**Survey drone that takes off like a helicopter and cruises on a wing**

**Who needs it**
- Small survey firms and university labs that map fields and quarries where there is no runway. They order from our catalogue and do their own repairs.

**What it must do**
- Take off and land vertically on four lift rotors, and fly the survey on a fixed wing.
- Carry a 1.3 kg camera that looks straight down: up to 115 × 70 mm and 80 mm deep with its lens, 1/4-20 thread in the base, lens axis 40 mm from the base.
- Cruise at 18 to 20 m/s for 45 minutes with that camera.
- Weigh at most 8 kg at take-off.
- Give peak lift of at least 1.7 times its weight, and stand 2.5 g in turns and gusts.
- Run on the six-cell 22.2 V, 16 Ah packs that customers own: 76 × 190 × 65 mm, 1.95 kg.
- Leave room for a customer's recovery parachute, packed to 70 × 150 × 90 mm.

**In the field**
- Span up to 2.4 m; no packed piece longer than 1.35 m.
- One person readies it in 20 minutes with hand tools.
- It lands upright on mown grass or gravel without damage, and flies in light drizzle.
- A short circuit in one drive must leave the steering surfaces powered.
- Any spare wing fits any aircraft of its hand.

**Business**
- 400 aircraft a year.
- Works cost up to €1,900 without camera and parachute; tooling up to €90,000.

**Our shop**
- A general model-aircraft and light-products works: machining, sheet and wood work, plastics and foam moulding, printing, composites, electronics and finishing. Regular suppliers cover castings, forgings, extrusions, pressings, rubber, textiles, springs, motors and fasteners.

**Design reasoning**

**What 8 kg asks of the air**

At 8 kg the aircraft weighs 78.5 N. Hovering at about 1,240 W, it would empty 80% of the 355 Wh pack in 14 minutes, so a plain multicopter cannot give 45. On a wing with an assumed lift-to-drag ratio of 9, drag is 8.7 N. At 18 m/s and 55% drive efficiency that takes 285 W, or 300 W with the electronics. Two minutes of hover cost 41 Wh, and the remaining 243 Wh last about 49 minutes.

**Five motors instead of tilting ones**

Tilting two lift rotors forward would save a motor. But their 15 × 5.5 inch propellers advance only 0.14 m a turn, so at 18 m/s they need about 7,700 rpm before they pull much. The tilt joints would also carry 40 N each, and one jam loses the aircraft. I fix the four lift motors and add a 14 × 8 inch nose propeller. Its 57 N static thrust leaves plenty over cruise drag for the change from hover to wing.

The balance point lies 78 mm behind the leading edge, and the rotors stand 400 mm ahead of and behind y = 100. The front pair therefore carries 53% of the weight, 20.7 N each. With a rotor efficiency of 0.7 and about 5,600 rpm, that takes 0.43 N m. The motors give 0.4 N m continuously and 0.85 at peak, so hover is for minutes only. With the front pair at 40 N and the aircraft level, total lift is 152 N.

**Booms that clear both propellers**

One straight 20 mm carbon tube under each wing carries two rotors, 425 mm from the centreline. The front lift discs then clear the nose propeller's disc by 64 mm, and the rear ones pass 11 mm behind the trailing edge.

The boom is weakest at the slot for its leads, between the two saddles. Two rotors at full thrust put about 13.3 N m there, or some 120 MPa before the corners' stress concentration. A pin in the front saddle sets the rotors upright.

**A wing in two halves**

A one-piece wing breaks the 1.35 m packing limit. I split it at the fuselage, which gives 2,160 mm of span from halves 1,070 mm long with their spars. The area is about 0.59 m². The lift coefficient at 18 m/s is 0.67, and with a maximum of 1.2 the wing stalls near 13.5 m/s.

At 2.5 g the outer wing lifts about 87 N, 457 mm from the joint: 40 N m. Two carbon tubes, 18 and 16 mm outside with 1 mm nominal walls, share it at about 119 MPa.

Stiffness sets their size. One rotor's 40 N, 400 mm from the boom's middle, twists the wing with 16 N m. With plies at 45 degrees the tubes give roughly 400 N m/rad, an estimate still to be tested, so the boom tilts 2.3 degrees. Tubes of 14 and 12 mm would let it tilt about 5.

The spars slide into carbon sleeves that run through the fuselage between two moulded ribs. One jig reams the spar holes of all ribs, so that any wing's spars fit any fuselage. The main spar enters 15 mm before the rear one, so one person aligns one tube at a time. Screws from above lock spars and pegs, and a hook under the wing holds the joint.

**A V-tail from shared pieces**

A conventional tail needs three panels in at least two shapes. Two V panels with a symmetric aerofoil come from one mould, and so do their control surfaces. Each panel hangs on a 6 mm carbon spar. At 20 m/s and a lift coefficient of 1 it pulls 15 N, 175 mm out, which bends the spar to about 160 MPa.

The tail servos sit in the fuselage and turn the surfaces along their hinge lines, so no wire crosses the joint. At 20 m/s and an assumed hinge-moment coefficient of 0.3, each surface needs about 0.03 N m; its drive is rated at 0.22. An aileron needs about 0.11 N m, and its servo gives 0.38 through a 16 mm arm and a 20 mm horn.

**A foam shell round a plywood core**

Hand-laid composite skins would take hours per aircraft, against a €1,900 works cost. I mould fuselage, wings and tail in foam, and core out the large pieces to save weight: 4.5 mm walls in the fuselage, 3.6 mm skin over the wing's bays. The halves of the fuselage part on the middle plane, and the wing's hollows open downward under a stuck-on film.

Foam is poor at point loads, so two 3 mm plywood stiffeners and a deck tie sleeves, electronics and camera together. The deck's face grain runs across the aircraft, toward the stiffeners that carry it. The camera hangs from a bent aluminium bracket with an upright slot for its screw, and leaves downward through a hatch.

**Where the tooling money goes**

The foam moulds come first. The ribs and tail sockets carry threads and reamed bores, so they earn injection tools in glass-filled nylon. Small pieces with awkward shapes, such as servo seats, are sintered in nylon powder without tools. Plates of plywood, aluminium, acetal and steel are cut by laser. Boom saddles are extruded, since their section is constant along the boom. The motor mounts are hollow pods with a boom sleeve; at 1,600 a year I mill them and keep a casting die out of the budget. Motors, controllers, servos, propellers, carbon tubes, hinges and radios are bought.

**231 A through one plug**

Four lift motors at 39 A and the nose motor at 75 A make 231 A for seconds; the pack gives 240 A. The battery plug is rated at 150 A, 300 A at peak. Behind it a distribution board feeds separate fuses, which are not drawn: 80 A for each wing, 80 A for the nose drive and 5 A for the regulator that supplies the servos. The wing plug mates as the wing slides on. The tail's leads pass the parachute in a conduit, and the lift controllers' leads run inside the booms.

**Building and opening it**

Deck, boards and stiffeners go into one fuselage half as a unit, followed by the motor on its firewall, the tray and the tail servo seat. The second half closes over them, then the sleeves slide in. Wings are finished on the bench with spars, servo and boom. Servos and the nose controller later come out behind screwed covers. A boom comes off with four saddle screws, two cover screws and a plug.

**Check against the brief**

Take-off mass: to be tested. The estimate is 7.05 kg, from 5.75 kg with pack plus the camera, before the parachute and landing legs. A dense moulding foam could raise it to about 7.9 kg, which leaves almost nothing for either, so the first mouldings must be weighed. Peak lift: 1.93 times 8 kg by calculation, to be tested, with almost no motor torque in reserve. The 1.3 kg payload and 2.5 g: to be tested on bracket, deck and wing joint.

Cruise speed and 45 minutes: to be tested; at 8 kg the estimate is 49 minutes at 18 m/s, but only 44 at 20 m/s. The upper speed is thus missed at full weight: total drag, with the legs asked for below, must come down from 8.7 to 8.5 N before release. If it can't, the buyer must say whether 18 m/s is enough at 8 kg; even there, 45 minutes allow no more than 9.4 N, legs included. Span: met, 2,160 of 2,400 mm. Packed length: met; the fuselage with spinner is longest at 1,187 mm. Camera room: met, with an opening of 129 × 232 mm and 90 mm of depth. Parachute room: met, with an opening of 80 × 169 mm and over 100 mm of depth; its anchorage is to be tested. Balance with a parachute: not shown. All 0.95 kg in that bay would shift the balance point from 78 to about 113 mm; how far aft stays stable must be worked out, and the bay or the pack moved forward if need be. Pack: met, through an opening 204 mm long and 106 mm wide between its sills, with 17 mm left above it. Readying in 20 minutes: to be tested.

Landing without damage: missed. A nose blade that stops pointing down reaches 101 mm below the belly, and nothing parks it level. Wide-set legs that hold the belly more than 101 mm above grass and gravel must be added before release. They cost drag, and their weight comes out of the 0.95 kg left for a parachute. Their seat and their spring have still to be worked out: on a boom, a sideways knock would turn the rotors against a 3 mm pin; on the belly, it would press into foam. A thin PVC skid protects the belly round the camera hatch, but not the hatch.

Drizzle: to be tested; the nose controller's box is open below, the lift controllers' lids are vented, and the motors are open, so the controllers' boards must be sealed first. Steering after a short: to be tested. The regulator has its own branch, but the voltage dips until a drive's fuse opens. The common battery lead has no fuse, and one wing's fuse stops both its rotors, which in hover brings the aircraft down. That stays open: a fuse for each rotor, and control on three, must be worked out. A short in that lead could start a fire, yet a main fuse that opened in flight would take lift and steering together. So both poles must be insulated and held apart all the way from the pack to the branch fuses. Their leads lie 14 mm apart at the pack and 8 mm at the power module, from centre to centre, which leaves gaps of 8.5 and 2.5 mm. From the power module to the fuses, every lead must wear a woven glass sleeve over its silicone, the soldered joints must be sealed in epoxy, and the board's copper lacquered. The pack's leads are the customer's own, so two split glass sleeves must come with the aircraft, to be closed round the leads of whichever pack is fitted; without them, only the silicone insulates there. The changes required before release are not in the model yet: it still has the shape with 8.7 N of drag, and lacks the legs, the controllers' seals, the fuses, and the sleeves, epoxy and lacquer. Interchangeable wings: to be tested; the common jig sets the spar bores, but pegs and connectors sit where the moulds put them. Volume: not shown; the shop's hours for 400 a year, with 1,600 milled mounts, must be worked out. Works cost and tooling: not costed; moulded foam, shared tail pieces and tool-free printing serve them, but both must be costed against €1,900 and €90,000 before release.

design.py (build123d, millimetres) builds the pieces and their assembly, and ends with product, the parts list, where each made piece names the folder of its shop programs. Its other words: bodies: what moves as one, the first standing still; joins: how the copies of a body hold; joints: a tree, each at 0 in the pose drawn; stops: copies that meet at the end of a range; loops: pins that close a linkage; cables: drawn only; order: each copy with the way it comes from, and how far; show: about six seconds of the product at work; carries: the load of its use; yearly: how many are made in a year; spec: the ratings, loads, sizes and flows of such a product; drives: what moves each axis; tools: tool points with their payload; balances: it walks, flies, swims or balances. Part 1 of 4:

FILE: design.py
"""Loong 2160 VTOL: a foam survey quadplane with four lift rotors, a nose propeller and a V-tail.

x runs along the span (the left wing is +x), y aft from the wing's leading edge, z up from the belly.
"""

import math
from bisect import bisect
from functools import cache
from itertools import accumulate

from build123d import *


SIDES = (1, -1)  # left, right
DRAFT = 1.2
SLOPE = math.tan(math.radians(DRAFT))
SEAM = 0.4  # round each hatch
PLY = 3

# Fuselage skin: y, half width, belly, back, fullness (2 is an ellipse)
HULL = [(-259, 32, 45, 109, 2.0), (-235, 48, 23, 121, 2.35), (-190, 67, 6, 132, 2.95), (-110, 85, 0.5, 146, 3.1), (0, 94, 0.5, 152, 3.2),
        (150, 94, 0.5, 153, 3.2), (300, 87, 0.5, 153, 3.2), (450, 75, 6, 149, 3.2), (600, 62, 26, 140, 3.1), (720, 49, 52, 132, 3.0),
        (820, 34, 75, 125, 3.0), (848, 27, 85, 121, 2.8), (860, 14, 96, 114, 2.4)]
HULL_WALL, HATCH_WALL, WING_WALL = 4.5, 4, 3.6
PANEL_T, COVER_T = 0.1, 1.5  # the film under the wings, and the covers in it
FAIRING = [(95, 0), (82, 1.5), (68, 4), (52, 7)]  # wing root fairing: x, growth of the aerofoil
THRUST_Z = 77
BULKHEADS, BULKHEAD_T, TAIL_CONE = (274, 457), 4, 720  # ahead of and behind the parachute; where the tail turns solid
PEGS = [(-234, 36), (53, 141), (281, 12), (768, 69), (846, 104)]  # y, z on the joint of the halves
PEG_D, PEG_H = 9, 6
ROOT_POCKETS = [(61, 95, 106, 124), (195, 235, 105, 117)]  # behind the stiffeners: y and z from and to
NOSE_BORE, MOTOR_ROOM = 56, 62  # at the ring, and round the motor
CONDUIT_X, CONDUIT_Z, CONDUIT_D, CONDUIT_WALL, CONDUIT_Y = -48, 116, 12, 0.4, (270, 465)  # takes the tail's leads past the parachute

# Hatches
BATTERY_HATCH = [(-204, 165), (-202, 114), (-22, 119), (2, 133), (4, 165)]  # its cut, from the side
REAR_HATCH = [(95, 62, 137), (300, 56, 137), (600, 32, 126)]  # y, half width, seat
CAMERA_HATCH = [(8, 65, 18), (272, 65, 18)]  # the 130 mm camera opening
CAMERA_Y = (CAMERA_HATCH[0][0] + CAMERA_HATCH[1][0]) / 2  # the lens is in the middle, so the hatch fits either way round
LENS_WINDOW, OUTLET, OUTLET_Y = 70, (50, 8), 95  # the cooling air leaves by a slot on each side of the lens
HATCH_WAYS = [(112, 268, 50), (286, 455, 40), (466, 596, 26)]  # through the rear hatch's seat: from, to, half width
LEDGE = 15
MAGNET_D, MAGNET_H = 8, 3
REAR_MAGNETS = [(103, 136), (277, 136)]  # y, z
HATCH_TONGUE, HATCH_TONGUE_OUT = (22, 30), 13  # holds the rear hatch's end, where a magnet would turn the compass
THUMB_TAB = (16, 7, 8)  # across, along, and above the back
CAMERA_MAGNETS = [(15.5, 19), (264.5, 19)]
SILL_MAGNET, SILL_HALF = (61, -150, 115), 53
LATCH_Y, LATCH_SEAT, LATCH_DISC, LATCH_BAR, LATCH_STEM, LATCH_FLATS = -13, 150.5, 13, 38, 8, 6
CEILING = 130
TONGUE_T, TONGUE_W, TONGUE_REACH, LATCH_TURN = 3, 15, 28, 90
WAVE_WASHER, WAVE_HIGH = (14, 8.2, 0.15), 0.6  # outside, bore, sheet; working height, from 1.08 free
GUARD_Y, GUARD_HALF, GUARD_TOP, GUARD_T = (-75, 400), 76, 22, 0.5

# Frames in the fuselage
FIREWALL_Y, FIREWALL_T, FIREWALL_D = -224, 4, 76
TRAY_Y, TRAY_HALF, TRAY_Z = (-184, -14), 40, 23.5
BATTERY, BATTERY_Y = (76, 190, 65), -98
STRAP_Y, STRAP_W, STRAP_T = (-140, -60), 20, 1.5
STIFFENER_X = 75  # the camera bay is 150 wide
STIFFENER = [(20, 40), (262, 44), (262, 112), (190, 127.5), (72, 127.5), (54, 130.5), (37, 130.5), (20, 120)]
DECK_Y, DECK_Z = (19, 262), 101
DECK_TOP = DECK_Z + PLY
DECK_TABS, TAB = (80, 225), 24
DECK_WINDOWS = [(-37, 37, 58, 102), (-52, 8, 27, 50), (50, 67, 56, 102), (-67, -50, 72, 102), (37, 67, 172, 190), (-67, -37, 172, 190),
                (-28, 28, 176, 192), (-10, 26, 200, 254), (-14, 14, 118, 158), (-66, -38, 204, 224), (37, 66, 208, 236)]  # x from and to, y from and to
BOARD, BOARD_CORNER, BOARD_Y, BOARD_T, BOARD_HOLES, SPACER = (92, 48), 3, 80, 2, (82, 38), 3
BOARD_Z = DECK_TOP + SPACER
BOARD_PADS = {"battery": ((0, -2), (-12, -15), 5.6), "cruise": ((21, -16), (31, -16), 3.6), "right": ((-21, 17), (-31, 17), 4.6),
              "left": ((21, 17), (31, 17), 4.6), "regulator": ((3, 20), (-3, 20), 1.6)}  # plus, minus, hole
CLINCH = (4.2, 6.3, 1.5)  # self-clinching nut M3: shank, body, height
MODULE, MODULE_AT, MODULE_SCREWS = (20, 46, 36), (-64.5, 43), 34  # the power module hangs outboard of the widest pack
BATTERY_PLUG = (17, 32, 26, 14)  # QS8-S: width, height, outside its socket and inside it
CRUISE_PLUG, CRUISE_PLUG_AT, TIE = (21, 11, 20, 14, 9), (26, 30), (2.5, 1, 38)  # XT90 under the deck; its cable tie's width, thickness and y
CAMERA_FOOT, BRACKET_T, BRACKET_FLANGE, BRACKET_LEAF = 40, 2, (66, 64), (40, 45)  # lens axis to the camera's base; sheet; width and length; width and depth
BRACKET_SCREWS = [(side * 28, CAMERA_Y + y) for side in SIDES for y in (-19, 22)]
CAMERA_SLOT, CAMERA_PAD = (26, 6.6, 74), (44, 10, 4)  # length, width and z of the slot for the camera's 1/4-20 screw
CAMERA_SOCKET_AT = (-32, 212)
ANTENNA_Y, ANTENNA_FOOT, ANTENNA_TOP, ANTENNA_GAP = 35, 152, 367, 3.8
ANTENNA_BASE = [(20, 1.6), (17, -7), (9, CEILING - PLY - ANTENNA_FOOT)]  # diameter and end of its flange, body and stem
SMA_D, SMA_LONG, SMA_FLANGE, SMA_HOLES = 6.35, 9.5, (16, 5.7, 1.65), 12.2  # SMA socket with a two-hole flange
SWITCH_AT, SWITCH_D = (85, 229, 75), 8  # under the left wing
GNSS_Y, GNSS_Z, GNSS = 520, 114, (38, 38, 11)
TAIL_PLUG_AT = (27, 524, 114.3)  # the tail servos' plugs lie on the same shelf
CRUISE_ESC, CRUISE_ESC_Y, CRUISE_ESC_TOP = (32, 70, 11), -128, 17
ESC_BOX, ESC_WALL, ESC_SCREWS, ESC_NOTCH, GRILLE_T = (44, 73), 1, (38, 50), 22, 1.2

# Wing. Clark Y with a flat underside: per cent of chord, upper and lower ordinate
CLARK_Y = [(0, 3.5, 3.5), (1.25, 5.45, 1.75), (2.5, 6.5, 1.15), (5, 7.9, 0.5), (10, 9.6, 0.1), (15, 10.68, 0.03), (20, 11.36, 0.01),
           (30, 11.7, 0), (40, 11.4, 0), (50, 10.52, 0), (60, 9.15, 0), (70, 7.35, 0), (80, 5.22, 0), (90, 2.8, 0), (97, 0.9, 0), (100, 0, 0)]
TRAILING_EDGE = 3
WING_Z, CHORD, WING_T = 103, 298, 34
RIB_X, JOINT_X, ROOT_X = 95, 105, 112
# x, leading edge, trailing edge, underside, thickness
WING = [(ROOT_X - 1, 0, CHORD, WING_Z, WING_T), (530, 6, CHORD, WING_Z, 33), (700, 10, 290, WING_Z, 31), (880, 19, 272, WING_Z, 26.5),
        (950, 30, 261, WING_Z, 24.5), (1000, 50, 253, 106, 21), (1040, 82, 248, 111, 15), (1066, 122, 246, 116, 9), (1080, 178, 245, 119, 3)]
# Bays in the wing's underside (x from, x to, y from, y to), outlines of those round the boom's socket and the aileron's hinges, and the film that closes them all
WING_BAYS = [(118, 212, 58.5, 167.5), (217, 311, 58.5, 167.5), *((*x, 192.5, 275) for x in ((118, 212), (217, 311), (316, 411))),
             (416, 434, 62, 164), (439, 525, 58.5, 177.5), (439, 525, 182.5, 275), (591, 648, 58.5, 213)]
SHAPED_BAYS = [[(316, 58.5), (411, 58.5), (411, 167.5), (316, 167.5), (316, 150), (377, 150), (377, 114), (316, 114)],
               [(530, 58.5), (586, 58.5), (586, 186), (575, 197), (575, 213), (530, 213)],
               [(657, 58.5), (702.5, 58.5), (702.5, 190), (700, 197), (700, 213), (657, 213)],
               [(707.5, 58.5), (750, 58.5), (760, 36), (827.5, 44), (827.5, 190), (825, 197), (825, 213), (710, 213), (710, 197), (707.5, 190)],
               [(832.5, 44.5), (941, 57.5), (941, 243), (885, 249), (885, 213), (835, 213), (835, 197), (832.5, 190)]]
WING_PANEL = [(114, 30), (760, 30), (946, 52), (946, 248), (881, 255), (881, 218), (528, 218), (528, 282), (114, 282)]
DUCT_HALF, DUCT_TOP = 11, 122
# The spars carry the booms' pitching moment too: with plies at 45 degrees (E 70 GPa, G 15 GPa) they give 400 N m/rad, or 2.3 degrees at one rotor's full thrust
SPARS = [(45, 116, 18, 745), (180, 114, 16, 434)]  # y, z, diameter, outer end
SPAR_STARTS, SPAR_PLAY, SPAR_LEAD, SLEEVE_SPIGOT = (10, 25), 0.15, 1.2, 2.5  # the main spar enters first; chamfer in the ribs; the sleeves' ends in them
SLEEVE_LONG = 2 * (RIB_X + SLEEVE_SPIGOT)
TUBE_WALL, SLIP = 1, 0.1
RIB_WALL, RIB_WEB = 1.5, 1.5
RIB_WINDOWS = [(59, 73, 108, 131), (83, 95, 108, 132), (193, 205, 107, 124), (211, 227, 107, 120)]  # y and z from and to
RIB_PEGS = [(24, 116.5, 12), (234, 112, 8)]  # y, z, length of the screw that locks it
RIB_PEG_D, LOCK_SCREW = 4, 8
LOCK_X = 101
PLUG_Y, PLUG_Z = 132, 116
PLUG_FLANGE, PLUG_HOLES, PLUG_BODY, PLUG_CUTOUT = (69.3, 12.5), 63.5, (57.7, 10.7), (59.1, 11.4)  # D-sub 21WA4, shell size C of IEC 60807-3
PLUG_POWER = (16.5, 23.4)  # its power contacts, to each side of the middle
SOCKET_FACE, PLUG_FACE = 100.5, 109
BALANCE_Y = 78  # the centre of gravity with pack and camera, at 24% of the mean chord
BUCKLE_X, BUCKLE_T, BUCKLE_SLOT, BUCKLE_SWING = (99.5, 108.5), 1, 4.4, 90  # under the wing, where it marks the balance point
BUCKLE_ARM, BUCKLE_TAB, BUCKLE_WASHER, BUCKLE_SHOULDER = (8, 32), (12, 7), 0.8, (4, 3)
DISC_SPRING, DISC_SPRINGS = (8, 4.2, 0.3), 3  # DIN 2093 B 8: outside, bore, sheet; in series, 1.65 high when free and 0.9 when flat
DISC_HIGH = (BUCKLE_SHOULDER[1] - BUCKLE_WASHER - BUCKLE_T) / DISC_SPRINGS  # 100 N
PITOT_X, PITOT_Z, PITOT_TIP, PITOT_END, PITOT_D = -595, 113, -75, 28, 8

# Ailerons and their drives
AILERON_X, AILERON_Y, AILERON_Z, AILERON_RANGE = (531, 878), 222, 115, (-28, 22)
AILERON_HINGES, HINGE_DROOP = (580, 705, 830), 13
HINGE_GAP, HINGE_D, HINGE_LONG, HINGE_NOTCH = 0.6, 2.5, 20, (5.4, 6)
HORN_X, HORN_Y, HORN_PITCH, HORN_SEAT, HORN_PLATE = 634, 240, 10, 113.5, 5
SERVO_Y, SERVO_Z, LINK_Z = 125, 111, 95
COVER_X, COVER_HALF, COVER_RIM, FRAME_LAP = (-48, 18), 38, 9, 4  # from the servo's arm
FRAME_T, FRAME_BOSS = 1.6, 8.5
SERVO_PLUG, SERVO_PLUG_AT = (10, 4, 18, 5, 9), (-19, 21)  # width, height, socket, plug outside it and inside it; on the cover
LINK_W, LINK_LONG, LINK_GRIP = 3.6, 17, 7
ROD_LONG, ROD_THREAD = AILERON_Y - SERVO_Y - 2 * (LINK_LONG - LINK_GRIP), 14
# Servos: length, width, height, shaft from the near end, ears below the top, ear thickness, pitch of ear holes
WING_SERVO = (28.5, 13, 26, 6.5, 8, 2, 34)
TAIL_SERVO = (23, 10, 20, 5.5, 5.5, 1.5, 28)
SPLINE_D, SPLINE_ROOT, SPLINE_TEETH = 4, 3.5, 15

# Booms and lift drives
BOOM_X, BOOM_Z, BOOM_D, BOOM_PLAY, BOOM_SLOT = 425, 90, 20, 0.06, (14, 44)
LIFT_Y, ROTOR_Y = 100, 400  # the middle of the booms; the rotors ahead of it and behind it
BOOM_PLUG, BOOM_PLUG_X, BOOM_PLUG_PINS = (21, 13, 20, 14, 9), 376, 11  # XT90 2+2: sizes as for SERVO_PLUG; where its halves meet; pitch
SOCKET_FLANGE, CRADLE_WALL = (-12, 2), 1.5  # from the socket's mouth, and its thickness
PLUG_COVER_X, PLUG_COVER_HALF, PLUG_COVER_RIM, PLUG_COVER_SCREW = (0, 38.5), 29, 8, 20  # from the socket's mouth
INSERT_W, INSERT_LONG, INSERT_KEY, LINER_WALL, LINER_PLAY = 5, 26, (3, 2), 0.8, 0.3  # in the boom's ends and round its slot
ROTORS = [(1, -1, -1, 0), (-1, -1, 1, 6), (1, 1, 1, -1), (-1, 1, -1, 3)]  # side, end, turn (1 is anticlockwise from above), blade angle
SADDLE_RIM, SADDLE_HALF, SADDLE_NECK, SADDLE_CROWN, SADDLE_SHOULDER = 3, 18, 3, 2.5, (11.2, 13)
SADDLE_SCREW, SADDLE_SPLIT, SADDLE_EAR, CAP_EAR, CAP_LONG = 15, 0.3, 6, 4, 18
BOOM_PIN, BOOM_PIN_AT = (3, 8), (8, 8.5)  # in the front saddle: size; ahead of the spar, and its tip above the boom's axis
MOUNT = [(14, -48, 0), (21.5, -35, 10), (24, -4, 60), (23, 13, 40), (14, 42, 6)]  # half outline: x, y, corner radius
MOUNT_POCKET = [(13, -45, 3.5), (13, -26, 3.5), (20.8, -25.5, 3.5), (22.6, -4, 58), (21.6, 12.6, 38), (15.6, 32, 3.5), (5.6, 32.3, 2), (5.6, 40.5, 3.5)]
MOUNT_UNDER, MOUNT_FLOOR, MOUNT_CHAMFER, LID_Z, LID_T = -6, -4.8, 0.8, 8, 1.5
SLEEVE_D, SLEEVE_FLAT, SLEEVE_END, SLEEVE_STOP, WIRE_BORE, WIRE_Z = 24, 11.5, -77, -50, 12, 1.3
SLEEVE_BOLTS, LID_SCREWS, LID_THREAD = (-70, -58), [(16.5, -30.5), (9, 36.5)], 8
LIFT_ESC, PHASE_Y = (24, 42, 8), -16
BOOM_LONG = 2 * (ROTOR_Y + SLEEVE_STOP)
# Outrunners: can, base height, stator, stack, height to the hub's face, shaft, bearing (outside, width), screw, screw circle
LIFT_MOTOR = (46, 5, 41, 14, 33, 4, (9, 4), 3, 25)
CRUISE_MOTOR = (50, 9, 41, 20, 48, 6, (13, 5), 4, 30)
PROP_HUB, PROP_SCREWS, PROP_CAP_D, PROP_CAP_T = 5, 12, 22, 2
# Blades: radius, chord, thickness, blade angle, sweep
LIFT_BLADE = [(5, 14, 4.2, 0, 0), (22, 15, 4, 5, 0), (40, 23, 3.8, 17, 0), (60, 38, 3.6, 19, -3), (85, 37, 3.2, 15, -3), (115, 32, 2.6, 11, -2),
              (145, 26, 2.1, 9, -1), (170, 20, 1.6, 8, 0), (185, 14, 1.2, 7, 0), (190.5, 5, 0.8, 7, 0)]
CRUISE_BLADE = [(7, 13, 9, 20, 0), (26, 14, 7, 30, 0), (39, 23, 5.5, 33, 0), (57, 28, 4.6, 29, 0), (90, 26, 3.6, 21, 1), (125, 21, 2.7, 15, 0),
                (155, 15, 1.9, 12, -2), (171, 9, 1.3, 11, -4), (178, 3, 0.8, 10, -6)]
CRUISE_BLADE_ANGLE = 3

# Spinner, from the face of the motor's hub
PROP_SHAFT, CRUISE_HUB = 8, 12
PLATE_D, PLATE_BOSS_D, PLATE_BOSS, PLATE_T, PLATE_STEP = 50, 18, 1.5, 4.5, (46, 1.5)
SPINNER_LONG, SPINNER_BULGE, SPINNER_TIP = 50, (18.5, 24), 2.5
PLATE_HOLES = (10, 16, (-45, 0, 45, 135, 180, 225))  # for lightness: diameter, radius and angles
SPINNER_BORE, SPINNER_DEEP, SPINNER_CORE, SPINNER_SLOT = 28, 26, (19, 35), (16, 15.5)
SPINNER_SCREW, SPINNER_SEAT, SPINNER_HEAD = 19, 13, 7
RING_D, RING_BORE, RING_T, RING_SPIGOT, RING_CHAMFER = 63, 53, 3, 6, 1.5

# V-tail. A panel's own axes: x along the hinge from the root joint, y aft, z through it
TAIL_DIHEDRAL, TAIL_SWEEP, TAIL_APEX, TAIL_ROOT, TAIL_Y = 34.5, 8.3, 87, 42, 817
TAIL = [(0, -138, 42, 15), (240, -138, 36, 14), (302, -133, 35, 12), (337, -116, 34, 9), (358, -84, 34, 6), (368, -35, 34, 4), (376, 18, 34, 2)]
TAIL_RIB, TAIL_SOCKET_END, TAIL_COVER_END = 4.5, -26, 12
TAIL_LOCK_X, TAIL_LOCK_SEAT, TAIL_SET_SCREW = -2.25, 6, (2.5, 5)
TAIL_CORES = [(-131, 2.4, -109, 5.5), (-107.5, 5.6, -83, 6.1), (-69, 6, -52, 5.6), (-50.5, 5.6, -40, 5.1), (-23, 4.2, -8, 3.2)]  # y and half height at both ends
RUDDER_END, RUDDER_HINGES, RUDDER_RANGE, RUDDER_UP = 283, (110, 235), (-20, 28), 24
TAIL_SPAR_Y, TAIL_SPAR_D, TAIL_SPAR_PLAY, TAIL_SPAR_X, TAIL_SOCKET_D = -76, 6, 0.05, (-44, 290), 10.3
TAIL_SPAR_PLUGS = 10  # keep the beads out while the panel is moulded
YOKE, YOKE_WALL, YOKE_TUBE, YOKE_WINDOW = (29, -8, 31, 14.4), 1, 13.6, (13, 12, 22)  # half width, bottom, top and thickness; the window's size and height
TAIL_PEG_Y, TAIL_PEG_D, TAIL_PEG_LONG, TAIL_PEG_HOLE = -34, 5, 7, 2.2
DRIVE_HORN, DRIVE_HORN_R, DRIVE_PEG = (12, 24), 4.6, (10, 3, 22)  # span and chord; nose; y, diameter and length of its peg
HORN_CLAMP, HORN_SLIT = (4, 6.5, 2.8), (9, 13, 1)  # the clamp screw's x, y and seat; the slit's ends and width
STUD_D, STUD_COLLAR, STUD_BLADE, STUD_X, STUD_BORE = 6, 8, 3, (-10, -6.3, 1, 8), (3.5, 3.5, 4.5)
TAIL_SERVO_TOP = -12
TAIL_SEAT_Y = (-24.5, 12)
SERVO_WAY, SERVO_WAY_PARTING = (792.8, 827), 106.8  # through the tail's root: y from and to; z
TAIL_COVER_PLUG, TAIL_COVER_SEAT, TAIL_COVER_LEG = 1.5, -3, (4.4, 8)


# ---------------------------------------------------------------- Outlines and lofts

def lean(degrees):
    return math.tan(math.radians(degrees))


def outline(points, radii=0):
    """A closed wire through the points of one plane, its corners rounded."""
    points = [Vector(p) for p in points]
    radii = radii if isinstance(radii, list) else [radii] * len(points)
    corners = []
    for before, at, after, r in zip(points[-1:] + points, points, points[1:] + points[:1], radii):
        a, b = (before - at).normalized(), (after - at).normalized()
        half = math.acos(a.dot(b)) / 2
        run = r / math.tan(half)
        corners.append((at + a * run, at + (a + b).normalized() * (r / math.sin(half) - r), at + b * run, r))
    edges = []
    for (start, middle, end, r), following in zip(corners, corners[1:] + corners[:1]):
        edges += [Edge.make_three_point_arc(start, middle, end)] if r else []
        edges.append(Edge.make_line(end, following[0]))
    return Wire(edges)


def both_halves(half):
    """The face of an outline that is symmetric about y, from its rows of x, y and corner radius."""
    rows = half + [(-x, y, r) for x, y, r in half[::-1]]
    return Face(outline([row[:2] for row in rows], [row[2] for row in rows]))


def grown(points, by):
    """A polygon with its sides moved outward."""
    points = [Vector(p) for p in points]
    turn = math.copysign(1, sum(a.cross(b).Z for a, b in zip(points, points[1:] + points[:1])))
    out = []
    for before, at, after in zip(points[-1:] + points, points, points[1:] + points[:1]):
        m, n = (way.normalized().cross(Vector(0, 0, turn)) for way in (at - before, after - at))
        out.append(at + (m + n) * (by / (1 + m.dot(n))))
    return out


def span(a0, a1, b0, b1):
    return [(a0, b0), (a1, b0), (a1, b1), (a0, b1)]


def drafted(plane, points, floor, mouth, r=0):
    """A prism that has the outline at its floor and opens toward its mouth."""
    ends = ((floor, 0), (mouth, abs(mouth - floor) * SLOPE))
    return Solid.make_loft([plane.offset(at) * outline(grown(points, by), r) for at, by in ends], ruled=True)


def pin(floor, mouth, d, slope=SLOPE):
    """A round core or boss that has its diameter at the floor and opens toward the mouth."""
    way = Vector(mouth) - Vector(floor)
    plane = Plane(floor, z_dir=way)
    return Solid.make_cone(d / 2, d / 2 + way.length * slope, way.length, plane) if slope else Solid.make_cylinder(d / 2, way.length, plane)


def rod(a, b, d):
    return pin(a, b, d, 0)


def block(x0, x1, y0, y1, z0, z1):
    return Solid.make_box(x1 - x0, y1 - y0, z1 - z0, Plane((x0, y0, z0)))


def drilled(at, along, d, depth):
    """A hole as a twist drill leaves it."""
    end = Vector(at) + Vector(along).normalized() * depth
    return rod(at, end, d).fuse(Solid.make_cone(d / 2, 0, d / 2 * lean(31), Plane(end, z_dir=along)))


def countersink(at, along, d):
    """A 90 degree cone that is d across at its mouth."""
    return Solid.make_cone(d / 2, 0, d / 2, Plane(at, z_dir=along))


def elbow(plane, thick, wide, leg):
    """A flange that leaves a sheet along the plane's x and is bent toward -z on a radius of one thickness; the origin is on the sheet's inner face."""
    face = Plane(plane.origin - plane.z_dir * thick, plane.x_dir, -plane.y_dir)
    with BuildPart() as part:
        with BuildSketch(face):
            Circle(2 * thick)
            Circle(thick, mode=Mode.SUBTRACT)
            Rectangle(2 * thick, 2 * thick, align=Align.MIN, mode=Mode.INTERSECT)
            with Locations((thick, -leg)):
                Rectangle(thick, leg, align=Align.MIN)
        extrude(amount=wide / 2, both=True)
    return part.part


def less(shape, tools):
    for tool in tools:
        shape = shape.cut(tool)
    return shape


def even(rows, count, sizes):
    """Rows at even steps, on curves that pass through the given ones and never overshoot them."""
    steps = [math.hypot(b[0] - a[0], max(abs(v - u) for u, v in zip(a[1:sizes], b[1:sizes]))) for a, b in zip(rows, rows[1:])]
    rates = [[(v - u) / h for u, v in zip(a, b)] for a, b, h in zip(rows, rows[1:], steps)]
    slopes = [rates[0], *([2 * p * q / (p + q) if p * q > 0 else 0 for p, q in zip(a, b)] for a, b in zip(rates, rates[1:])), rates[-1]]
    out = []
    for i in range(count):
        s, k = i * sum(steps) / (count - 1), 0
        while k < len(steps) - 1 and s > steps[k]:
            s, k = s - steps[k], k + 1
        t, h = s / steps[k], steps[k]
        out.append([(1 + 2 * t) * (1 - t) ** 2 * a + t * (1 - t) ** 2 * h * p + t * t * (3 - 2 * t) * b + t * t * (t - 1) * h * q
                    for a, b, p, q in zip(rows[k], rows[k + 1], slopes[k], slopes[k + 1])])
    return out


def hull_points(y, half, belly, back, n, slope):
    """Thirteen points round the left half of a fuselage section, from back to belly, and the step between them."""
    mid, high = (belly + back) / 2, (back - belly) / 2
    fine = []
    for k in range(401):
        out, up = abs(math.sin(k * math.pi / 400)) ** (2 / n) * (0 < k < 400), math.cos(k * math.pi / 400)
        fine.append(Vector(half * out, y, mid + (high - slope * half * out) * math.copysign(abs(up) ** (2 / n), up)))
    run = [0, *accumulate((b - a).length for a, b in zip(fine, fine[1:]))]
    spots = [(bisect(run, s := run[-1] * k / 12) - 1, s) for k in range(1, 12)]
    return [fine[0], *(fine[i] + (fine[i + 1] - fine[i]) * ((s - run[i]) / (run[i + 1] - run[i])) for i, s in spots), fine[-1]], run[-1] / 12


@cache
def hull(part, wall=0):
    """The fuselage's skin, or the room that lies a wall inside it: its "left" half, or its "upper" or "lower" half over the whole width."""
    rows, sections = even(HULL, 44, 4), []
    if wall:
        rows = [(row[0], *(row[k] + way * wall * math.hypot(1, (b[k] - a[k]) / (b[0] - a[0])) for k, way in ((1, -1), (2, 1), (3, -1))), row[4])
                for a, row, b in zip(rows, rows[1:], rows[2:]) if a[0] < TAIL_CONE + 10]
    for row in rows:
        points, step = hull_points(*row, lean(1.5))
        if part == "left":
            ways = [Vector(way, 0, -lean(1.5)) * step for way in (1, -1)]
        else:
            quarter = points[:7] if part == "upper" else points[:5:-1]
            points = quarter[:0:-1] + [Vector(-p.X, p.Y, p.Z) for p in quarter]
            ways = [Vector(0, 0, way if part == "upper" else -way) * step for way in (1, -1)]
        curve = Edge.make_spline(points, ways, parameters=list(range(13)), scale=False)
        past = [p - Vector(1, 0, 0) for p in (points[-1], points[0])] if part == "left" else []
        sections.append(Wire([curve, *Wire.make_polygon([points[-1], *past, points[0]], close=False).edges()]))
    return Solid.make_loft(sections)


def hatch_seat(rows, up, gap=0.0, start=-1.0):
    """The left half of the recess that a hatch lies in; up is 1 on the back and -1 on the belly."""
    sections = []
    for k, (y, half, seat) in enumerate(rows):
        end = (k == 0) - (k == len(rows) - 1)
        corners = [(start, -SLOPE * (half - start)), (half - gap, -SLOPE * gap), (half - gap + 30 * SLOPE, 30), (start, 31)]
        sections.append(outline([(x, y + end * (gap + SLOPE * (x - h)), seat + up * h) for x, h in corners]))
    return Solid.make_loft(sections, ruled=True)


def whole(half):
    return half.fuse(half.mirror(Plane.YZ)).clean()


def wing_section(x, front, rear, under, thick, inset=0.0):
    """The wing's aerofoil at x, or the line that lies inset inside it."""
    at = lambda percent, ordinate: (front + (rear - front) * percent / 100, under + thick * ordinate / CLARK_Y[7][1])
    lower = [at(p, low) for p, _, low in CLARK_Y[7:0:-1]]
    upper = [(y, z + TRAILING_EDGE * p / 100) for p, high, _ in CLARK_Y for y, z in [at(p, high)]]
    marks = [-math.sqrt(row[0]) for row in CLARK_Y[7:0:-1]] + [math.sqrt(row[0]) for row in CLARK_Y]
    if inset > 1:
        upper, marks = upper[:-1], marks[:-1]
    points = [Vector(x, p.X, p.Y) for p in grown([*lower, *upper, (upper[-1][0], under)], -inset)]
    curve = Edge.make_spline(points[:-1], parameters=marks)
    return Wire([curve, Edge.make_line(points[-2], points[-1]), Edge.make_line(points[-1], points[0])])


def root_section(x, inset=0.0):
    return wing_section(x, 0, CHORD, WING_Z, WING_T, inset)


@cache
def wing_rows():
    return even(WING, 40, 3)


@cache
def wing_skin():
    return Solid.make_loft([wing_section(*row) for row in wing_rows()])


def tail_section(x, front, rear, thick):
    """The tail's symmetric four-digit aerofoil at x."""
    marks = [k / 8 for k in range(-8, 9)]
    half = lambda c: 5 * thick * (0.2969 * math.sqrt(c) - 0.126 * c - 0.3516 * c ** 2 + 0.2843 * c ** 3 - 0.1036 * c ** 4) + TRAILING_EDGE / 2 * c
    points = [Vector(x, front + (rear - front) * m * m, math.copysign(half(m * m), m)) for m in marks]
    return Wire([Edge.make_spline(points, parameters=marks), Edge.make_line(points[-1], points[0])])


@cache
def tail_skin():
    return Solid.make_loft([tail_section(*row) for row in even(TAIL, 26, 3)])


def waisted(points, reach=12):
    """A cutter through a tail surface that is narrowest on the parting plane, for draft both ways."""
    return drafted(Plane.XY, points, 0, reach).fuse(drafted(Plane.XY, points, 0, -reach))


def tail_plane(side):
    rise, sweep = math.radians(TAIL_DIHEDRAL), math.radians(TAIL_SWEEP)
    out, aft = Vector(side * math.cos(rise), 0, math.sin(rise)), Vector(0, 1, 0)
    return Plane(Vector(0, TAIL_Y, TAIL_APEX) + out * TAIL_ROOT, x_dir=out * math.cos(sweep) + aft * math.sin(sweep), z_dir=out.cross(aft))


def on_tail(x, y, z, side=1):
    return tail_plane(side).from_local_coords((x, y, z))


def yoke_plane():
    """The plane of both tail spars; the origin is where their axes meet."""
    root, way = on_tail(0, TAIL_SPAR_Y, 0), tail_plane(1).x_dir
    return Plane(root - way * (root.X / way.X), x_dir=(1, 0, 0), z_dir=(0, -way.Z, way.Y))



def side_pocket(points, depth, r=0):
    return drafted(Plane.YZ, points, depth, -1, r)


def side_pad(points, start=-2):
    """Foam that stands from a fuselage half's wall toward the joint, as far as start."""
    return drafted(Plane.YZ, points, start, 100)


def magnet_seat(y, z):
    return rod((0, y, z - MAGNET_H - 1), (0, y, z + MAGNET_H + 1), MAGNET_D) & side_pocket(span(y - 9, y + 9, z - MAGNET_H, z + MAGNET_H), 5)


def tail_seat_section(x, below, above, by=0.0):
    return [on_tail(x, y, z) for y, z in span(TAIL_SEAT_Y[0] - by, TAIL_SEAT_Y[1] + by, below, above)]


def to_centre(points, x, drop, slope):
    """The solid between a rectangle square to the tail's hinge and the fuselage's middle; its lower side falls by drop."""
    ends = [Vector(x, p.Y + fore * slope * p.X, p.Z + (slope * p.X if high else -drop)) for p, fore, high in zip(points, (-1, 1, 1, -1), (0, 0, 1, 1))]
    return Solid.make_loft([outline(points), outline(ends)], ruled=True)


def servo_way(outer):
    """The opening that a tail servo passes along its hinge line: the part that is moulded from outside, or from inside"""
    half = TAIL_SERVO[1] / 2 + 0.3
    heights, floor, mouth = ((SERVO_WAY_PARTING, 140), 18, 60) if outer else ((80, SERVO_WAY_PARTING), 40, 10)
    return (tail_plane(1) * block(TAIL_SERVO_TOP - 0.5, 0, -40, 30, -half, half)) & drafted(Plane.YZ, span(*SERVO_WAY, *heights), floor, mouth)


@cache
def fuselage_skin():
    """The left half with its wing fairing, and the flat for the tail's root."""
    fairing = Solid.make_loft([wing_section(x, -0.6 * by, CHORD + 3 * by, WING_Z - 0.4 * by, WING_T + 1.4 * by) for x, by in FAIRING])
    return hull("left").fuse(fairing).split(Plane.YZ).cut(tail_plane(1) * block(-TAIL_RIB, 60, -260, 80, -60, 60)).cut(servo_way(True))


def fuselage_pads():
    """Nose, seats, ledges, bulkheads and tail cone"""
    (front, _, seat), (bend, _, _), (rear, _, low) = REAR_HATCH
    tray = TRAY_Z - (TRAY_HALF + 2) * SLOPE
    return [
        side_pad(span(-300, FIREWALL_Y + FIREWALL_T + 4.5, -9, 170)), side_pad(span(TAIL_CONE, 900, -9, 170)),
        *(side_pad(span(y, y + BULKHEAD_T, -9, 170)) for y in BULKHEADS),
        side_pad(span(TRAY_Y[0], -83, -9, tray)), side_pad(span(TRAY_Y[1] - 6, TRAY_Y[1], -9, tray)),
        side_pad(span(SILL_MAGNET[1] - 8, SILL_MAGNET[1] + 8, SILL_MAGNET[2] - 9, 170), SILL_HALF),
        side_pad(span(2, ANTENNA_Y + 14, CEILING + 17 * SLOPE, 170)), side_pad(span(2, 288, -9, 23)),
        side_pad(span(14, 272, DECK_Z - 3, 170), STIFFENER_X + 1),
        side_pad([(front - 5, seat - 6.5), (bend, seat - 6.5), (rear + 5, low - 6.5), (rear + 27, low + 4), (rear + 27, 170), (front - 5, 170)]),
        side_pad(span(SWITCH_AT[1] - 9, SWITCH_AT[1] + 9, SWITCH_AT[2] - 9, SWITCH_AT[2] + 9), SWITCH_AT[0]),
        side_pad(span(GNSS_Y - 14, GNSS_Y + 14, GNSS_Z - 4.5, GNSS_Z - (GNSS[0] / 2 + 2) * SLOPE))]


def conduit_seat():
    """A slot through both bulkheads, with a round end."""
    x, r, y = abs(CONDUIT_X), CONDUIT_D / 2 + 0.05, CONDUIT_Y[0] - 2
    top, bottom = (Vector(x, y, CONDUIT_Z + k * r) for k in SIDES)
    mouth = [Vector(-1, y, CONDUIT_Z + k * (r + (x + 1) * SLOPE)) for k in SIDES]
    edges = [Edge.make_three_point_arc(top, (x + r, y, CONDUIT_Z), bottom), *Wire.make_polygon([top, *mouth, bottom], close=False).edges()]
    return Solid.extrude(Face(Wire(edges)), (0, CONDUIT_Y[1] + 2 - y, 0))


def yoke_seat():
    half, bottom, top, thick = YOKE
    corners = [yoke_plane().from_local_coords((0, *p)) for p in span(bottom, top, -thick / 2, thick / 2)]
    return side_pocket([(p.Y, p.Z) for p in corners], half + 0.1)


@cache
def fuselage_hollows():
    """All that the core of a fuselage half forms"""
    nose = HULL[0][0]
    firewall = rod((0, FIREWALL_Y - 3, THRUST_Z), (0, FIREWALL_Y + 7, THRUST_Z), FIREWALL_D) & side_pocket(span(FIREWALL_Y + 0.3, FIREWALL_Y + FIREWALL_T - 0.3, 20, 130), 40)
    (camera_front, camera_half, _), (camera_rear, _, _) = CAMERA_HATCH
    esc_front, esc_rear = CRUISE_ESC_Y - ESC_BOX[1] / 2 - 0.1, CRUISE_ESC_Y + ESC_BOX[1] / 2 + 0.1
    rear_end = REAR_HATCH[-1][0]
    return [
        less(hull("left", HULL_WALL), fuselage_pads()),
        rod((0, nose - 5, THRUST_Z), (0, FIREWALL_Y, THRUST_Z), NOSE_BORE), rod((0, nose + 14, THRUST_Z), (0, FIREWALL_Y + 14, THRUST_Z), MOTOR_ROOM), firewall,
        side_pocket(BATTERY_HATCH, 100),
        side_pocket([(p.X, p.Y) for p in grown(STIFFENER, 0.5)], STIFFENER_X + PLY, 4),
        hatch_seat(REAR_HATCH, 1), *(side_pocket(span(a, b, 117, 160), half) for a, b, half in HATCH_WAYS),
        hatch_seat(CAMERA_HATCH, -1), side_pocket(span(camera_front + LEDGE + 1, camera_rear - LEDGE - 1, 5, 40), camera_half - 0.5, 3),
        side_pocket(span(esc_front, esc_rear, -8, 31), ESC_BOX[0] / 2 + 0.1),  # for the controller's box
        side_pocket(span(esc_front + 4, esc_rear - 4, 13.5, 31), TRAY_HALF - 5),  # beside it, under the tray
        *(side_pocket(span(*pocket), RIB_X - 8, 3) for pocket in ROOT_POCKETS),
        side_pocket([(-200, 30), (-188, 12), (-176, 10), (-150, 10), (-110, 6.5), (0, 6.5), (10, 30)], ESC_NOTCH / 2),  # cruise leads, under the tray
        side_pocket(span(STRAP_Y[0] - STRAP_W / 2 - 1, STRAP_Y[0] + STRAP_W / 2 + 1, TRAY_Z - STRAP_T - 0.1, 30), TRAY_HALF + 3),
        conduit_seat(), yoke_seat(),
        side_pocket(span(TAIL_CONE - 8, 760, 103, 114), 6, 2), side_pocket(span(755, 784, 76, 119), 27, 6), side_pocket(span(778, 805, 90, 101), 6, 2),  # the tail servos' leads
        to_centre(tail_seat_section(TAIL_SERVO_TOP + 0.5, -7.5, 7.5, 0.3), -1, 15, SLOPE), servo_way(False),
        side_pocket([(rear_end - 5, 134), (616, 135), (622, 146), (rear_end - 5, 146)], 8),  # finger dip
        side_pocket(span(rear_end - 10, rear_end + 26, 112, REAR_HATCH[-1][2] - 0.5), HATCH_TONGUE[0] / 2 + 1),
        *(rod((0, ANTENNA_Y, ANTENNA_FOOT + end), (0, ANTENNA_Y, 160), d + 0.1) for d, end in ANTENNA_BASE[1:]),
        *(pin((RIB_X + 1, y, z), (60, y, z), d + 2 * TUBE_WALL) for y, z, d, _ in SPARS),
        drafted(Plane.YZ, span(PLUG_Y - 31, PLUG_Y + 31, PLUG_Z - 7, PLUG_Z + 7), RIB_X + 1, 60, 3),
        *(magnet_seat(y, z) for y, z in REAR_MAGNETS + CAMERA_MAGNETS)]


def fuselage_pegs(play=0.0):
    return [pin((-PEG_H - play, y, z), (1, y, z), PEG_D - 2 + play, lean(8)) for y, z in PEGS]


def fuselage_holes(side):
    """Drilled after moulding: for the tail's socket, its peg and a hatch magnet"""
    inward = -tail_plane(side).x_dir
    x, y, z = SILL_MAGNET
    return [(on_tail(-TAIL_RIB, TAIL_SPAR_Y, 0, side), inward, TAIL_SOCKET_D + 1.2, 19),
            (on_tail(-TAIL_RIB, TAIL_PEG_Y, 0, side), inward, TAIL_PEG_D + 1, TAIL_PEG_LONG - TAIL_RIB + 1),
            (Vector(side * x, y, z + 1), Vector(0, 0, -1), MAGNET_D, MAGNET_H + 1)]


def switch_hole():
    return (SWITCH_AT[0] + 8, *SWITCH_AT[1:]), (-1, 0, 0), SWITCH_D + 0.2, 10


@cache
def fuselage_half():
    return less(fuselage_skin(), fuselage_hollows() + [drilled(*hole) for hole in fuselage_holes(1)])


def make_left_fuselage():
    with BuildPart() as part:
        add(fuselage_half())
        add(fuselage_pegs())
        add(drilled(*switch_hole()), mode=Mode.SUBTRACT)
    return part.part


def make_right_fuselage():
    with BuildPart() as part:
        add(fuselage_half())
        mirror(about=Plane.YZ, mode=Mode.REPLACE)
        add(fuselage_pegs(0.1), mode=Mode.SUBTRACT)
    return part.part


def battery_hatch_blank():
    """The hatch before the skin bounds it, with the key that centres it between the sills."""
    cut = [(y + SEAM * (1 if y < -100 else -1 if y > 0 else 0), z) for y, z in BATTERY_HATCH]
    half = side_pocket(cut, 100) & block(0, 120, -300, 100, 0, 200)
    y, z = SILL_MAGNET[1:]
    return whole(half).fuse(drafted(Plane.XY, span(0.6 - SILL_HALF, SILL_HALF - 0.6, y - 5, y + 5), z - 6, z + 3))


def battery_hatch_hollows():
    """Formed from below: the inside between a former and the latch's pad, and holes for the stem and the magnets"""
    x, y, z = SILL_MAGNET
    pads = [drafted(Plane.XY, span(-99, 99, y - 6.5, y + 6.5), 95, 160), drafted(Plane.XY, span(-24, 24, LATCH_Y - 22, 30), CEILING, 160)]
    return [less(hull("upper", HATCH_WALL) & block(-99, 99, -220, 20, 100, 160), pads), drafted(Plane.XY, span(-26, 26, LATCH_Y - 24, 12), CEILING, 112, 5),
            pin((0, LATCH_Y, LATCH_SEAT + 1), (0, LATCH_Y, 120), LATCH_STEM + 0.4),
            *(pin((side * x, y, z + MAGNET_H), (side * x, y, z - 4), MAGNET_D) for side in SIDES)]


def latch_recess():
    return pin((0, LATCH_Y, LATCH_SEAT), (0, LATCH_Y, 160), LATCH_DISC + 0.6, lean(5))


def make_battery_hatch():
    with BuildPart() as part:
        add(hull("upper") & battery_hatch_blank())
        add([*battery_hatch_hollows(), latch_recess()], mode=Mode.SUBTRACT)
    return part.part


def rear_hatch_blank():
    return whole(hatch_seat(REAR_HATCH, 1, SEAM, 0))


def rear_hatch_hollows():
    """Dished between its magnets and its tongue"""
    (first, _), (middle, _) = REAR_MAGNETS
    last = REAR_HATCH[-1][0] + HATCH_TONGUE_OUT - HATCH_TONGUE[1]
    dishes = [[(-54, first + 8), (54, first + 8), (49, middle - 8), (-49, middle - 8)], [(-49, middle + 8), (49, middle + 8), (26, last), (-26, last)]]
    return [*(hull("upper", HATCH_WALL) & drafted(Plane.XY, dish, 155, 115, 6) for dish in dishes),
            *(pin((0, y, z + MAGNET_H), (0, y, z - 4), MAGNET_D) for y, z in REAR_MAGNETS)]

def thumb_tab():
    wide, long, high = THUMB_TAB
    front, back = REAR_HATCH[0][0] + 3, max(row[3] for row in HULL)
    return drafted(Plane.XY, span(-wide / 2, wide / 2, front, front + long), back + high, back - 4, 2)


def make_parachute_hatch():
    with BuildPart() as part:
        add(hull("upper") & rear_hatch_blank())
        add(thumb_tab())
        add(rear_hatch_hollows(), mode=Mode.SUBTRACT)
    return part.part


def camera_hatch_blank():
    return whole(hatch_seat(CAMERA_HATCH, -1, SEAM, 0))


def camera_hatch_hollows():
    """Dished to give the bay its 90 mm of height, with a window for the lens and outlets for the cooling air"""
    (front, _, _), (rear, _, _) = CAMERA_HATCH
    return [hull("lower", HATCH_WALL) & drafted(Plane.XY, span(-58, 58, front + LEDGE + 1, rear - LEDGE - 1), 0, 25, 8), pin((0, CAMERA_Y, -3), (0, CAMERA_Y, 14), LENS_WINDOW),
            *(drafted(Plane.XY, span(-OUTLET[0] / 2, OUTLET[0] / 2, y - OUTLET[1] / 2, y + OUTLET[1] / 2), -3, 14, 3) for y in (CAMERA_Y - OUTLET_Y, CAMERA_Y + OUTLET_Y)),
            *(pin((0, y, z - MAGNET_H), (0, y, z + 4), MAGNET_D) for y, z in CAMERA_MAGNETS)]


def make_camera_hatch():
    with BuildPart() as part:
        add(hull("lower") & camera_hatch_blank())
        add(camera_hatch_hollows(), mode=Mode.SUBTRACT)
    return part.part


def guard_window():
    (front, half, _), (rear, _, _) = CAMERA_HATCH
    return Face(outline(span(-half - 2.5, half + 2.5, front - 2.5, rear + 2.5), 4))


def make_belly_guard():
    """A formed PVC skid round the camera hatch"""
    with BuildPart() as part:
        add((Pos(0, 0, -GUARD_T) * hull("lower")) & block(-GUARD_HALF, GUARD_HALF, *GUARD_Y, -5, GUARD_TOP))
        add(hull("lower"), mode=Mode.SUBTRACT)
        extrude(guard_window(), amount=30, both=True, mode=Mode.SUBTRACT)
    return part.part


def make_nose_ring():
    with BuildPart() as part:
        Cylinder(RING_D / 2, RING_T, align=(Align.CENTER, Align.CENTER, Align.MIN))
        chamfer(part.edges().sort_by(Axis.Z)[-1], RING_CHAMFER)
        Cylinder(NOSE_BORE / 2, RING_SPIGOT, align=(Align.CENTER, Align.CENTER, Align.MAX))
        chamfer(part.edges().sort_by(Axis.Z)[0], 0.5)
        Hole(RING_BORE / 2)
    return part.part


def make_latch_knob():
    """A thumb cross on a stem, whose short bar points to the nose when it is locked; z = 0 is its seat on the hatch. The tongue slides on the flats, so that its screw sets the wave washer."""
    stem, flats = LATCH_SEAT - CEILING + PLY - 0.5, TONGUE_T + WAVE_HIGH
    with BuildPart() as part:
        Cylinder(LATCH_DISC / 2, 2.4, align=(Align.CENTER, Align.CENTER, Align.MIN))
        with BuildSketch(Plane.XY.offset(1.8)):
            SlotOverall(LATCH_BAR, 3.5)
            with Locations((0, -3.5)):
                SlotOverall(0.55 * LATCH_BAR, 3.5, rotation=90)
        extrude(amount=3.2)
        Cylinder(LATCH_STEM / 2, stem, align=(Align.CENTER, Align.CENTER, Align.MAX))
        with BuildSketch(Plane.XY.offset(-stem)):
            Circle(LATCH_STEM / 2)
            Rectangle(LATCH_FLATS, LATCH_STEM, mode=Mode.INTERSECT)
        extrude(amount=-flats)
        add(rod((0, 0, -stem - flats), (0, 0, -stem + 6), 2.4), mode=Mode.SUBTRACT)
    return part.part


def make_latch_plate():
    """Its two lugs stop the tongue, locked and a quarter turn open"""
    flank = TONGUE_W / 2 + 0.05
    with BuildPart() as part:
        with BuildSketch():
            with Locations((0, -2)):
                RectangleRounded(38, 28, 5)
            Circle(LATCH_STEM / 2 + 0.2, mode=Mode.SUBTRACT)
        extrude(amount=PLY)
        with BuildSketch():
            Polygon(*span(flank, flank + 4, 4, 11), align=None)
            Polygon(*span(-15, -8, -flank - 4, -flank), align=None)
        extrude(amount=-WAVE_HIGH - TONGUE_T)
    return part.part


def make_antenna_base():
    """Bonded through the back and the bridge plate; the socket is screwed on it from outside. z = 0 lies on the skin"""
    with BuildPart() as part:
        add([rod((0, 0, 0), (0, 0, end), d) for d, end in ANTENNA_BASE])
        chamfer(part.edges().sort_by(Axis.Z)[0], 0.5)
        Hole(2.75)
        add([rod((k * SMA_HOLES / 2, 0, ANTENNA_BASE[0][1]), (k * SMA_HOLES / 2, 0, -5), 1.8) for k in SIDES], mode=Mode.SUBTRACT)
    return part.part


def esc_screws():
    return GridLocations(*ESC_SCREWS, 2, 2).local_locations


def make_controller_box():
    """Bonded into the belly, open below: it keeps the cruise controller outside the hull, and the wet out of the battery bay"""
    high = CRUISE_ESC[2]
    with BuildPart() as part:
        with BuildSketch():
            RectangleRounded(*ESC_BOX, 1.5)
        extrude(amount=high + ESC_WALL)
        with BuildSketch():
            Rectangle(ESC_BOX[0] - 2 * ESC_WALL, ESC_BOX[1] - 2 * ESC_WALL)
            Rectangle(ESC_NOTCH, ESC_BOX[1] + 2)  # the leads, and their plugs, pass both ends
            with Locations(*esc_screws()):
                RectangleRounded(5.6, 5.6, 1, mode=Mode.SUBTRACT)
        extrude(amount=high, mode=Mode.SUBTRACT)
        add([hole * rod((0, 0, 0), (0, 0, 7), 1.8) for hole in esc_screws()], mode=Mode.SUBTRACT)
    return part.part


def make_controller_grille():
    """Clamps the controller in its box, keeps stones off it, and shuts the box's ends under the leads; z = 0 is its upper face"""
    with BuildPart() as part:
        with BuildSketch():
            RectangleRounded(ESC_BOX[0] - 0.4, ESC_BOX[1] - 0.4, 1.5)
            with GridLocations(6, 32, 5, 2):
                SlotOverall(28, 3, rotation=90, mode=Mode.SUBTRACT)
            with Locations(*esc_screws()):
                Circle(1.2, mode=Mode.SUBTRACT)
        extrude(amount=-GRILLE_T)
        with BuildSketch():
            with GridLocations(0, ESC_BOX[1] - 0.4 - ESC_WALL, 1, 2):
                Rectangle(ESC_NOTCH - 0.5, ESC_WALL)
        extrude(amount=CRUISE_ESC[2] - 4.4)
    return part.part


# ---------------------------------------------------------------- Sheet pieces, cut by laser; each lies on z = 0

def make_latch_tongue():
    with BuildPart() as part:
        with BuildSketch():
            with Locations((0, (TONGUE_REACH - TONGUE_W / 2) / 2)):
                SlotOverall(TONGUE_REACH + TONGUE_W / 2, TONGUE_W, rotation=90)
        extrude(amount=TONGUE_T)
        with BuildSketch():
            Circle(LATCH_STEM / 2 + 0.2)
            Rectangle(LATCH_FLATS + 0.4, 2 * LATCH_STEM, mode=Mode.INTERSECT)
        extrude(amount=TONGUE_T, mode=Mode.SUBTRACT)
    return part.part


def make_hatch_tongue():
    with BuildPart() as part:
        with BuildSketch():
            RectangleRounded(*HATCH_TONGUE, 5)
        extrude(amount=PLY)
    return part.part


def make_bridge_plate():
    """The latch's strike, which also steadies the antenna's base"""
    with BuildPart() as part:
        with BuildSketch():
            with Locations((0, -9)):
                RectangleRounded(30, 40, 4)
            Circle(ANTENNA_BASE[2][0] / 2 + SLIP, mode=Mode.SUBTRACT)
        extrude(amount=PLY)
    return part.part


def motor_screws(motor):
    return PolarLocations(motor[-1] / 2, 4, 45).local_locations


def motor_window(motor, reach):
    """One of the four air windows between a motor's screws, out to a radius along -y."""
    start = 0.4 * motor[-1]
    rows = [(0.45 * start + (r - start) * lean(18), -r, 2) for r in (start, reach)]
    return both_halves(rows[::-1])


def make_firewall():
    with BuildPart() as part:
        with BuildSketch():
            Circle(FIREWALL_D / 2)
            Circle(6, mode=Mode.SUBTRACT)
            with Locations(*motor_screws(CRUISE_MOTOR)):
                Circle(2.25, mode=Mode.SUBTRACT)
            with PolarLocations(0, 4):  # the air from the motor's windows and from round its can; the leads pass the lowest
                add(motor_window(CRUISE_MOTOR, MOTOR_ROOM / 2 - 1.5), mode=Mode.SUBTRACT)
        extrude(amount=FIREWALL_T)
    return part.part


def make_battery_tray():
    with BuildPart() as part:
        with BuildSketch():
            with Locations((0, sum(TRAY_Y) / 2)):
                RectangleRounded(2 * TRAY_HALF, TRAY_Y[1] - TRAY_Y[0], 5)
                with GridLocations(36, 54, 2, 3):
                    RectangleRounded(26, 42, 5, mode=Mode.SUBTRACT)
            with Locations(*[(side * TRAY_HALF, y) for side in SIDES for y in STRAP_Y]):
                Rectangle(2 * TRAY_HALF - BATTERY[0], STRAP_W + 1, mode=Mode.SUBTRACT)
        extrude(amount=PLY)
    return part.part


def make_side_stiffener():
    """Carries the spar sleeves and the deck; its x and y are the aircraft's y and z"""
    with BuildPart() as part:
        with BuildSketch():
            add(Face(outline(STIFFENER, 4)))
            for y, z, d, _ in SPARS:
                with Locations((y, z)):
                    Circle(d / 2 + TUBE_WALL + SLIP, mode=Mode.SUBTRACT)
            with Locations((PLUG_Y, PLUG_Z - 0.5)):
                SlotOverall(PLUG_BODY[0], 11, mode=Mode.SUBTRACT)
            with Locations(*[(y, DECK_Z + PLY / 2) for y in DECK_TABS]):
                Rectangle(TAB + 0.2, PLY + 0.15, mode=Mode.SUBTRACT)
            with Locations((141, 73)):
                with GridLocations(59, 0, 4, 1):
                    RectangleRounded(52, 44, 7, mode=Mode.SUBTRACT)
            with Locations((204, 113), (246, 108)):  # for the parachute's eye screws
                Circle(2, mode=Mode.SUBTRACT)
        extrude(amount=PLY)
    return part.part


def board_holes():
    return GridLocations(*BOARD_HOLES, 2, 2).local_locations


def module_screws():
    return [(MODULE_AT[0], MODULE_AT[1] + k * MODULE_SCREWS / 2) for k in SIDES]


def make_deck():
    """It carries the camera out to both stiffeners, so its face grain runs across the aircraft"""
    with BuildPart() as part:
        with BuildSketch():
            with Locations((0, sum(DECK_Y) / 2)):
                RectangleRounded(2 * STIFFENER_X, DECK_Y[1] - DECK_Y[0], 3)
            with Locations(*[(0, y) for y in DECK_TABS]):
                Rectangle(2 * (STIFFENER_X + PLY) - 0.4, TAB)
            with Locations(*[Pos(0, BOARD_Y) * hole for hole in board_holes()], *module_screws(), *BRACKET_SCREWS):
                Circle(1.6, mode=Mode.SUBTRACT)
            with Locations((CRUISE_PLUG_AT[0], TIE[2])), GridLocations(CRUISE_PLUG[0] + TIE[1], 0, 2, 1):
                SlotOverall(TIE[0] + 3.5, 3, rotation=90, mode=Mode.SUBTRACT)
            for window in DECK_WINDOWS:
                add(Face(outline(span(*window), 4)), mode=Mode.SUBTRACT)
        extrude(amount=PLY)
    return part.part


def bracket_flange():
    """The flat part of the camera's bracket, up to its bend."""
    wide, long = BRACKET_FLANGE
    bend = CAMERA_Y + CAMERA_FOOT - BRACKET_T
    with BuildSketch() as flange:
        add(both_halves([(wide / 2, bend + 2 * BRACKET_T - long - 2, 4), (wide / 2, bend - 10, 4), (BRACKET_LEAF[0] / 2, bend - 2, 0), (BRACKET_LEAF[0] / 2, bend, 0)]))
        with Locations((0, CAMERA_Y + 5)):
            RectangleRounded(46, 38, 6, mode=Mode.SUBTRACT)
        with Locations(*BRACKET_SCREWS):
            Circle(CLINCH[0] / 2, mode=Mode.SUBTRACT)
    return flange.sketch


def make_camera_bracket():
    """The camera looks down: its base is screwed to the upright leaf, and its back lies on a pad under the flange"""
    wide, deep = BRACKET_LEAF
    long, slot, z = CAMERA_SLOT
    with BuildPart() as part:
        extrude(bracket_flange(), amount=BRACKET_T, dir=(0, 0, 1))
        add(elbow(Plane((0, CAMERA_Y + CAMERA_FOOT - BRACKET_T, 0), (0, 1, 0), (0, 0, 1)), BRACKET_T, wide, deep - 2 * BRACKET_T))
        with BuildSketch(Plane.XZ.offset(-CAMERA_Y - CAMERA_FOOT)):
            with Locations((0, z - DECK_Z + BRACKET_T)):
                SlotOverall(long, slot, rotation=90)
        extrude(amount=-BRACKET_T, mode=Mode.SUBTRACT)
    return part.part


def make_mount_lid():
    with BuildPart() as part:
        with BuildSketch():
            add(both_halves(MOUNT))
            split(bisect_by=Plane.XZ.offset(-MOUNT[0][1] - 0.3), keep=Keep.BOTTOM)
            Circle(5.5, mode=Mode.SUBTRACT)
            with Locations(*motor_screws(LIFT_MOTOR), *[Pos(side * x, y) for x, y in LID_SCREWS for side in SIDES]):
                Circle(1.7, mode=Mode.SUBTRACT)
            with Locations((0, PHASE_Y)):  # under the gap in the motor's base, for its leads
                SlotOverall(13, 6, mode=Mode.SUBTRACT)
            with PolarLocations(0, 2, 90):  # under the motor's side windows: its bell draws air past the controller
                add(motor_window(LIFT_MOTOR, 19), mode=Mode.SUBTRACT)
        extrude(amount=LID_T)
    return part.part


def make_propeller_cap():
    with BuildPart() as part:
        with BuildSketch():
            Circle(PROP_CAP_D / 2)
            Circle(2.1, mode=Mode.SUBTRACT)
            with GridLocations(0, PROP_SCREWS, 1, 2):
                Circle(1.6, mode=Mode.SUBTRACT)
        extrude(amount=PROP_CAP_T)
    return part.part


def buckle_plate():
    """The flat part of the hook, about its pivot: jaw, heel and arm."""
    reach, half, long = BUCKLE_X[1] - BUCKLE_X[0], BUCKLE_ARM[0] / 2, BUCKLE_ARM[1]
    corners = [(-reach - 6, -6.5, 2), (-3, -6.5, 0), (0, -reach - 0.5, 0), (6.5, -reach - 0.5, 2), (half, 10, 0), (half, long, 0), (-half, long, 2), (-half, 10, 3), (-reach - 6, 5, 3)]
    with BuildSketch() as plate:
        add(Face(outline([row[:2] for row in corners], [row[2] for row in corners])))
        Circle(BUCKLE_SHOULDER[0] / 2 + 0.1, mode=Mode.SUBTRACT)
        SlotArc(Edge.make_circle(reach, start_angle=180, end_angle=180 + BUCKLE_SWING), BUCKLE_SLOT, mode=Mode.SUBTRACT)
    return plate.sketch


def make_wing_buckle():
    """A hook that a thumb turns on a shoulder screw in the wing's rib, against the friction of three disc springs (4 N at the tab).
    It takes the shoulder screw in the fuselage's rib in an arc about its pivot, whose ends are its stops"""
    with BuildPart() as part:
        extrude(buckle_plate(), amount=BUCKLE_T, dir=(0, 0, 1))
        add(elbow(Plane((BUCKLE_ARM[0] / 2, BUCKLE_ARM[1] - BUCKLE_TAB[0] / 2, 0)), BUCKLE_T, *BUCKLE_TAB))
    return part.part


def make_wing_panel():
    """Self-adhesive film that closes the bays and spar channels of either wing from below"""
    with BuildPart() as part:
        with BuildSketch():
            add(Face(outline(WING_PANEL, 3)))
            for y, _, d, _ in SPARS:
                with Locations((BOOM_X, y)):
                    RectangleRounded(2 * SADDLE_HALF + 1, d + 2 * SADDLE_RIM + 1, 1, mode=Mode.SUBTRACT)
            with Locations((BOOM_PLUG_X + sum(PLUG_COVER_X) / 2, PLUG_Y)):
                RectangleRounded(PLUG_COVER_X[1] - PLUG_COVER_X[0] + 0.6, 2 * PLUG_COVER_HALF + 0.6, 2, mode=Mode.SUBTRACT)
            with Locations((BOOM_X - 4, PLUG_Y)):  # for the boom's leads
                RectangleRounded(BOOM_SLOT[0] + 8, 2 * DUCT_HALF, 2, mode=Mode.SUBTRACT)
            with Locations((HORN_X + sum(COVER_X) / 2, SERVO_Y)):
                RectangleRounded(COVER_X[1] - COVER_X[0] + 0.6, 2 * COVER_HALF + 0.6, 4, mode=Mode.SUBTRACT)
        extrude(amount=PANEL_T)
    return part.part


def make_distribution_board():
    with BuildPart() as part:
        with BuildSketch():
            RectangleRounded(*BOARD, BOARD_CORNER)
            with Locations(*board_holes()):
                Circle(CLINCH[0] / 2, mode=Mode.SUBTRACT)
            for plus, minus, hole in BOARD_PADS.values():
                with Locations(plus, minus):
                    Circle(hole / 2, mode=Mode.SUBTRACT)
        extrude(amount=BOARD_T)
    return part.part


# ---------------------------------------------------------------- Wings

def under_pocket(x0, x1, y0, y1, ceiling, r=0):
    return drafted(Plane.XY, span(x0, x1, y0, y1), ceiling, WING_Z - 8, r)
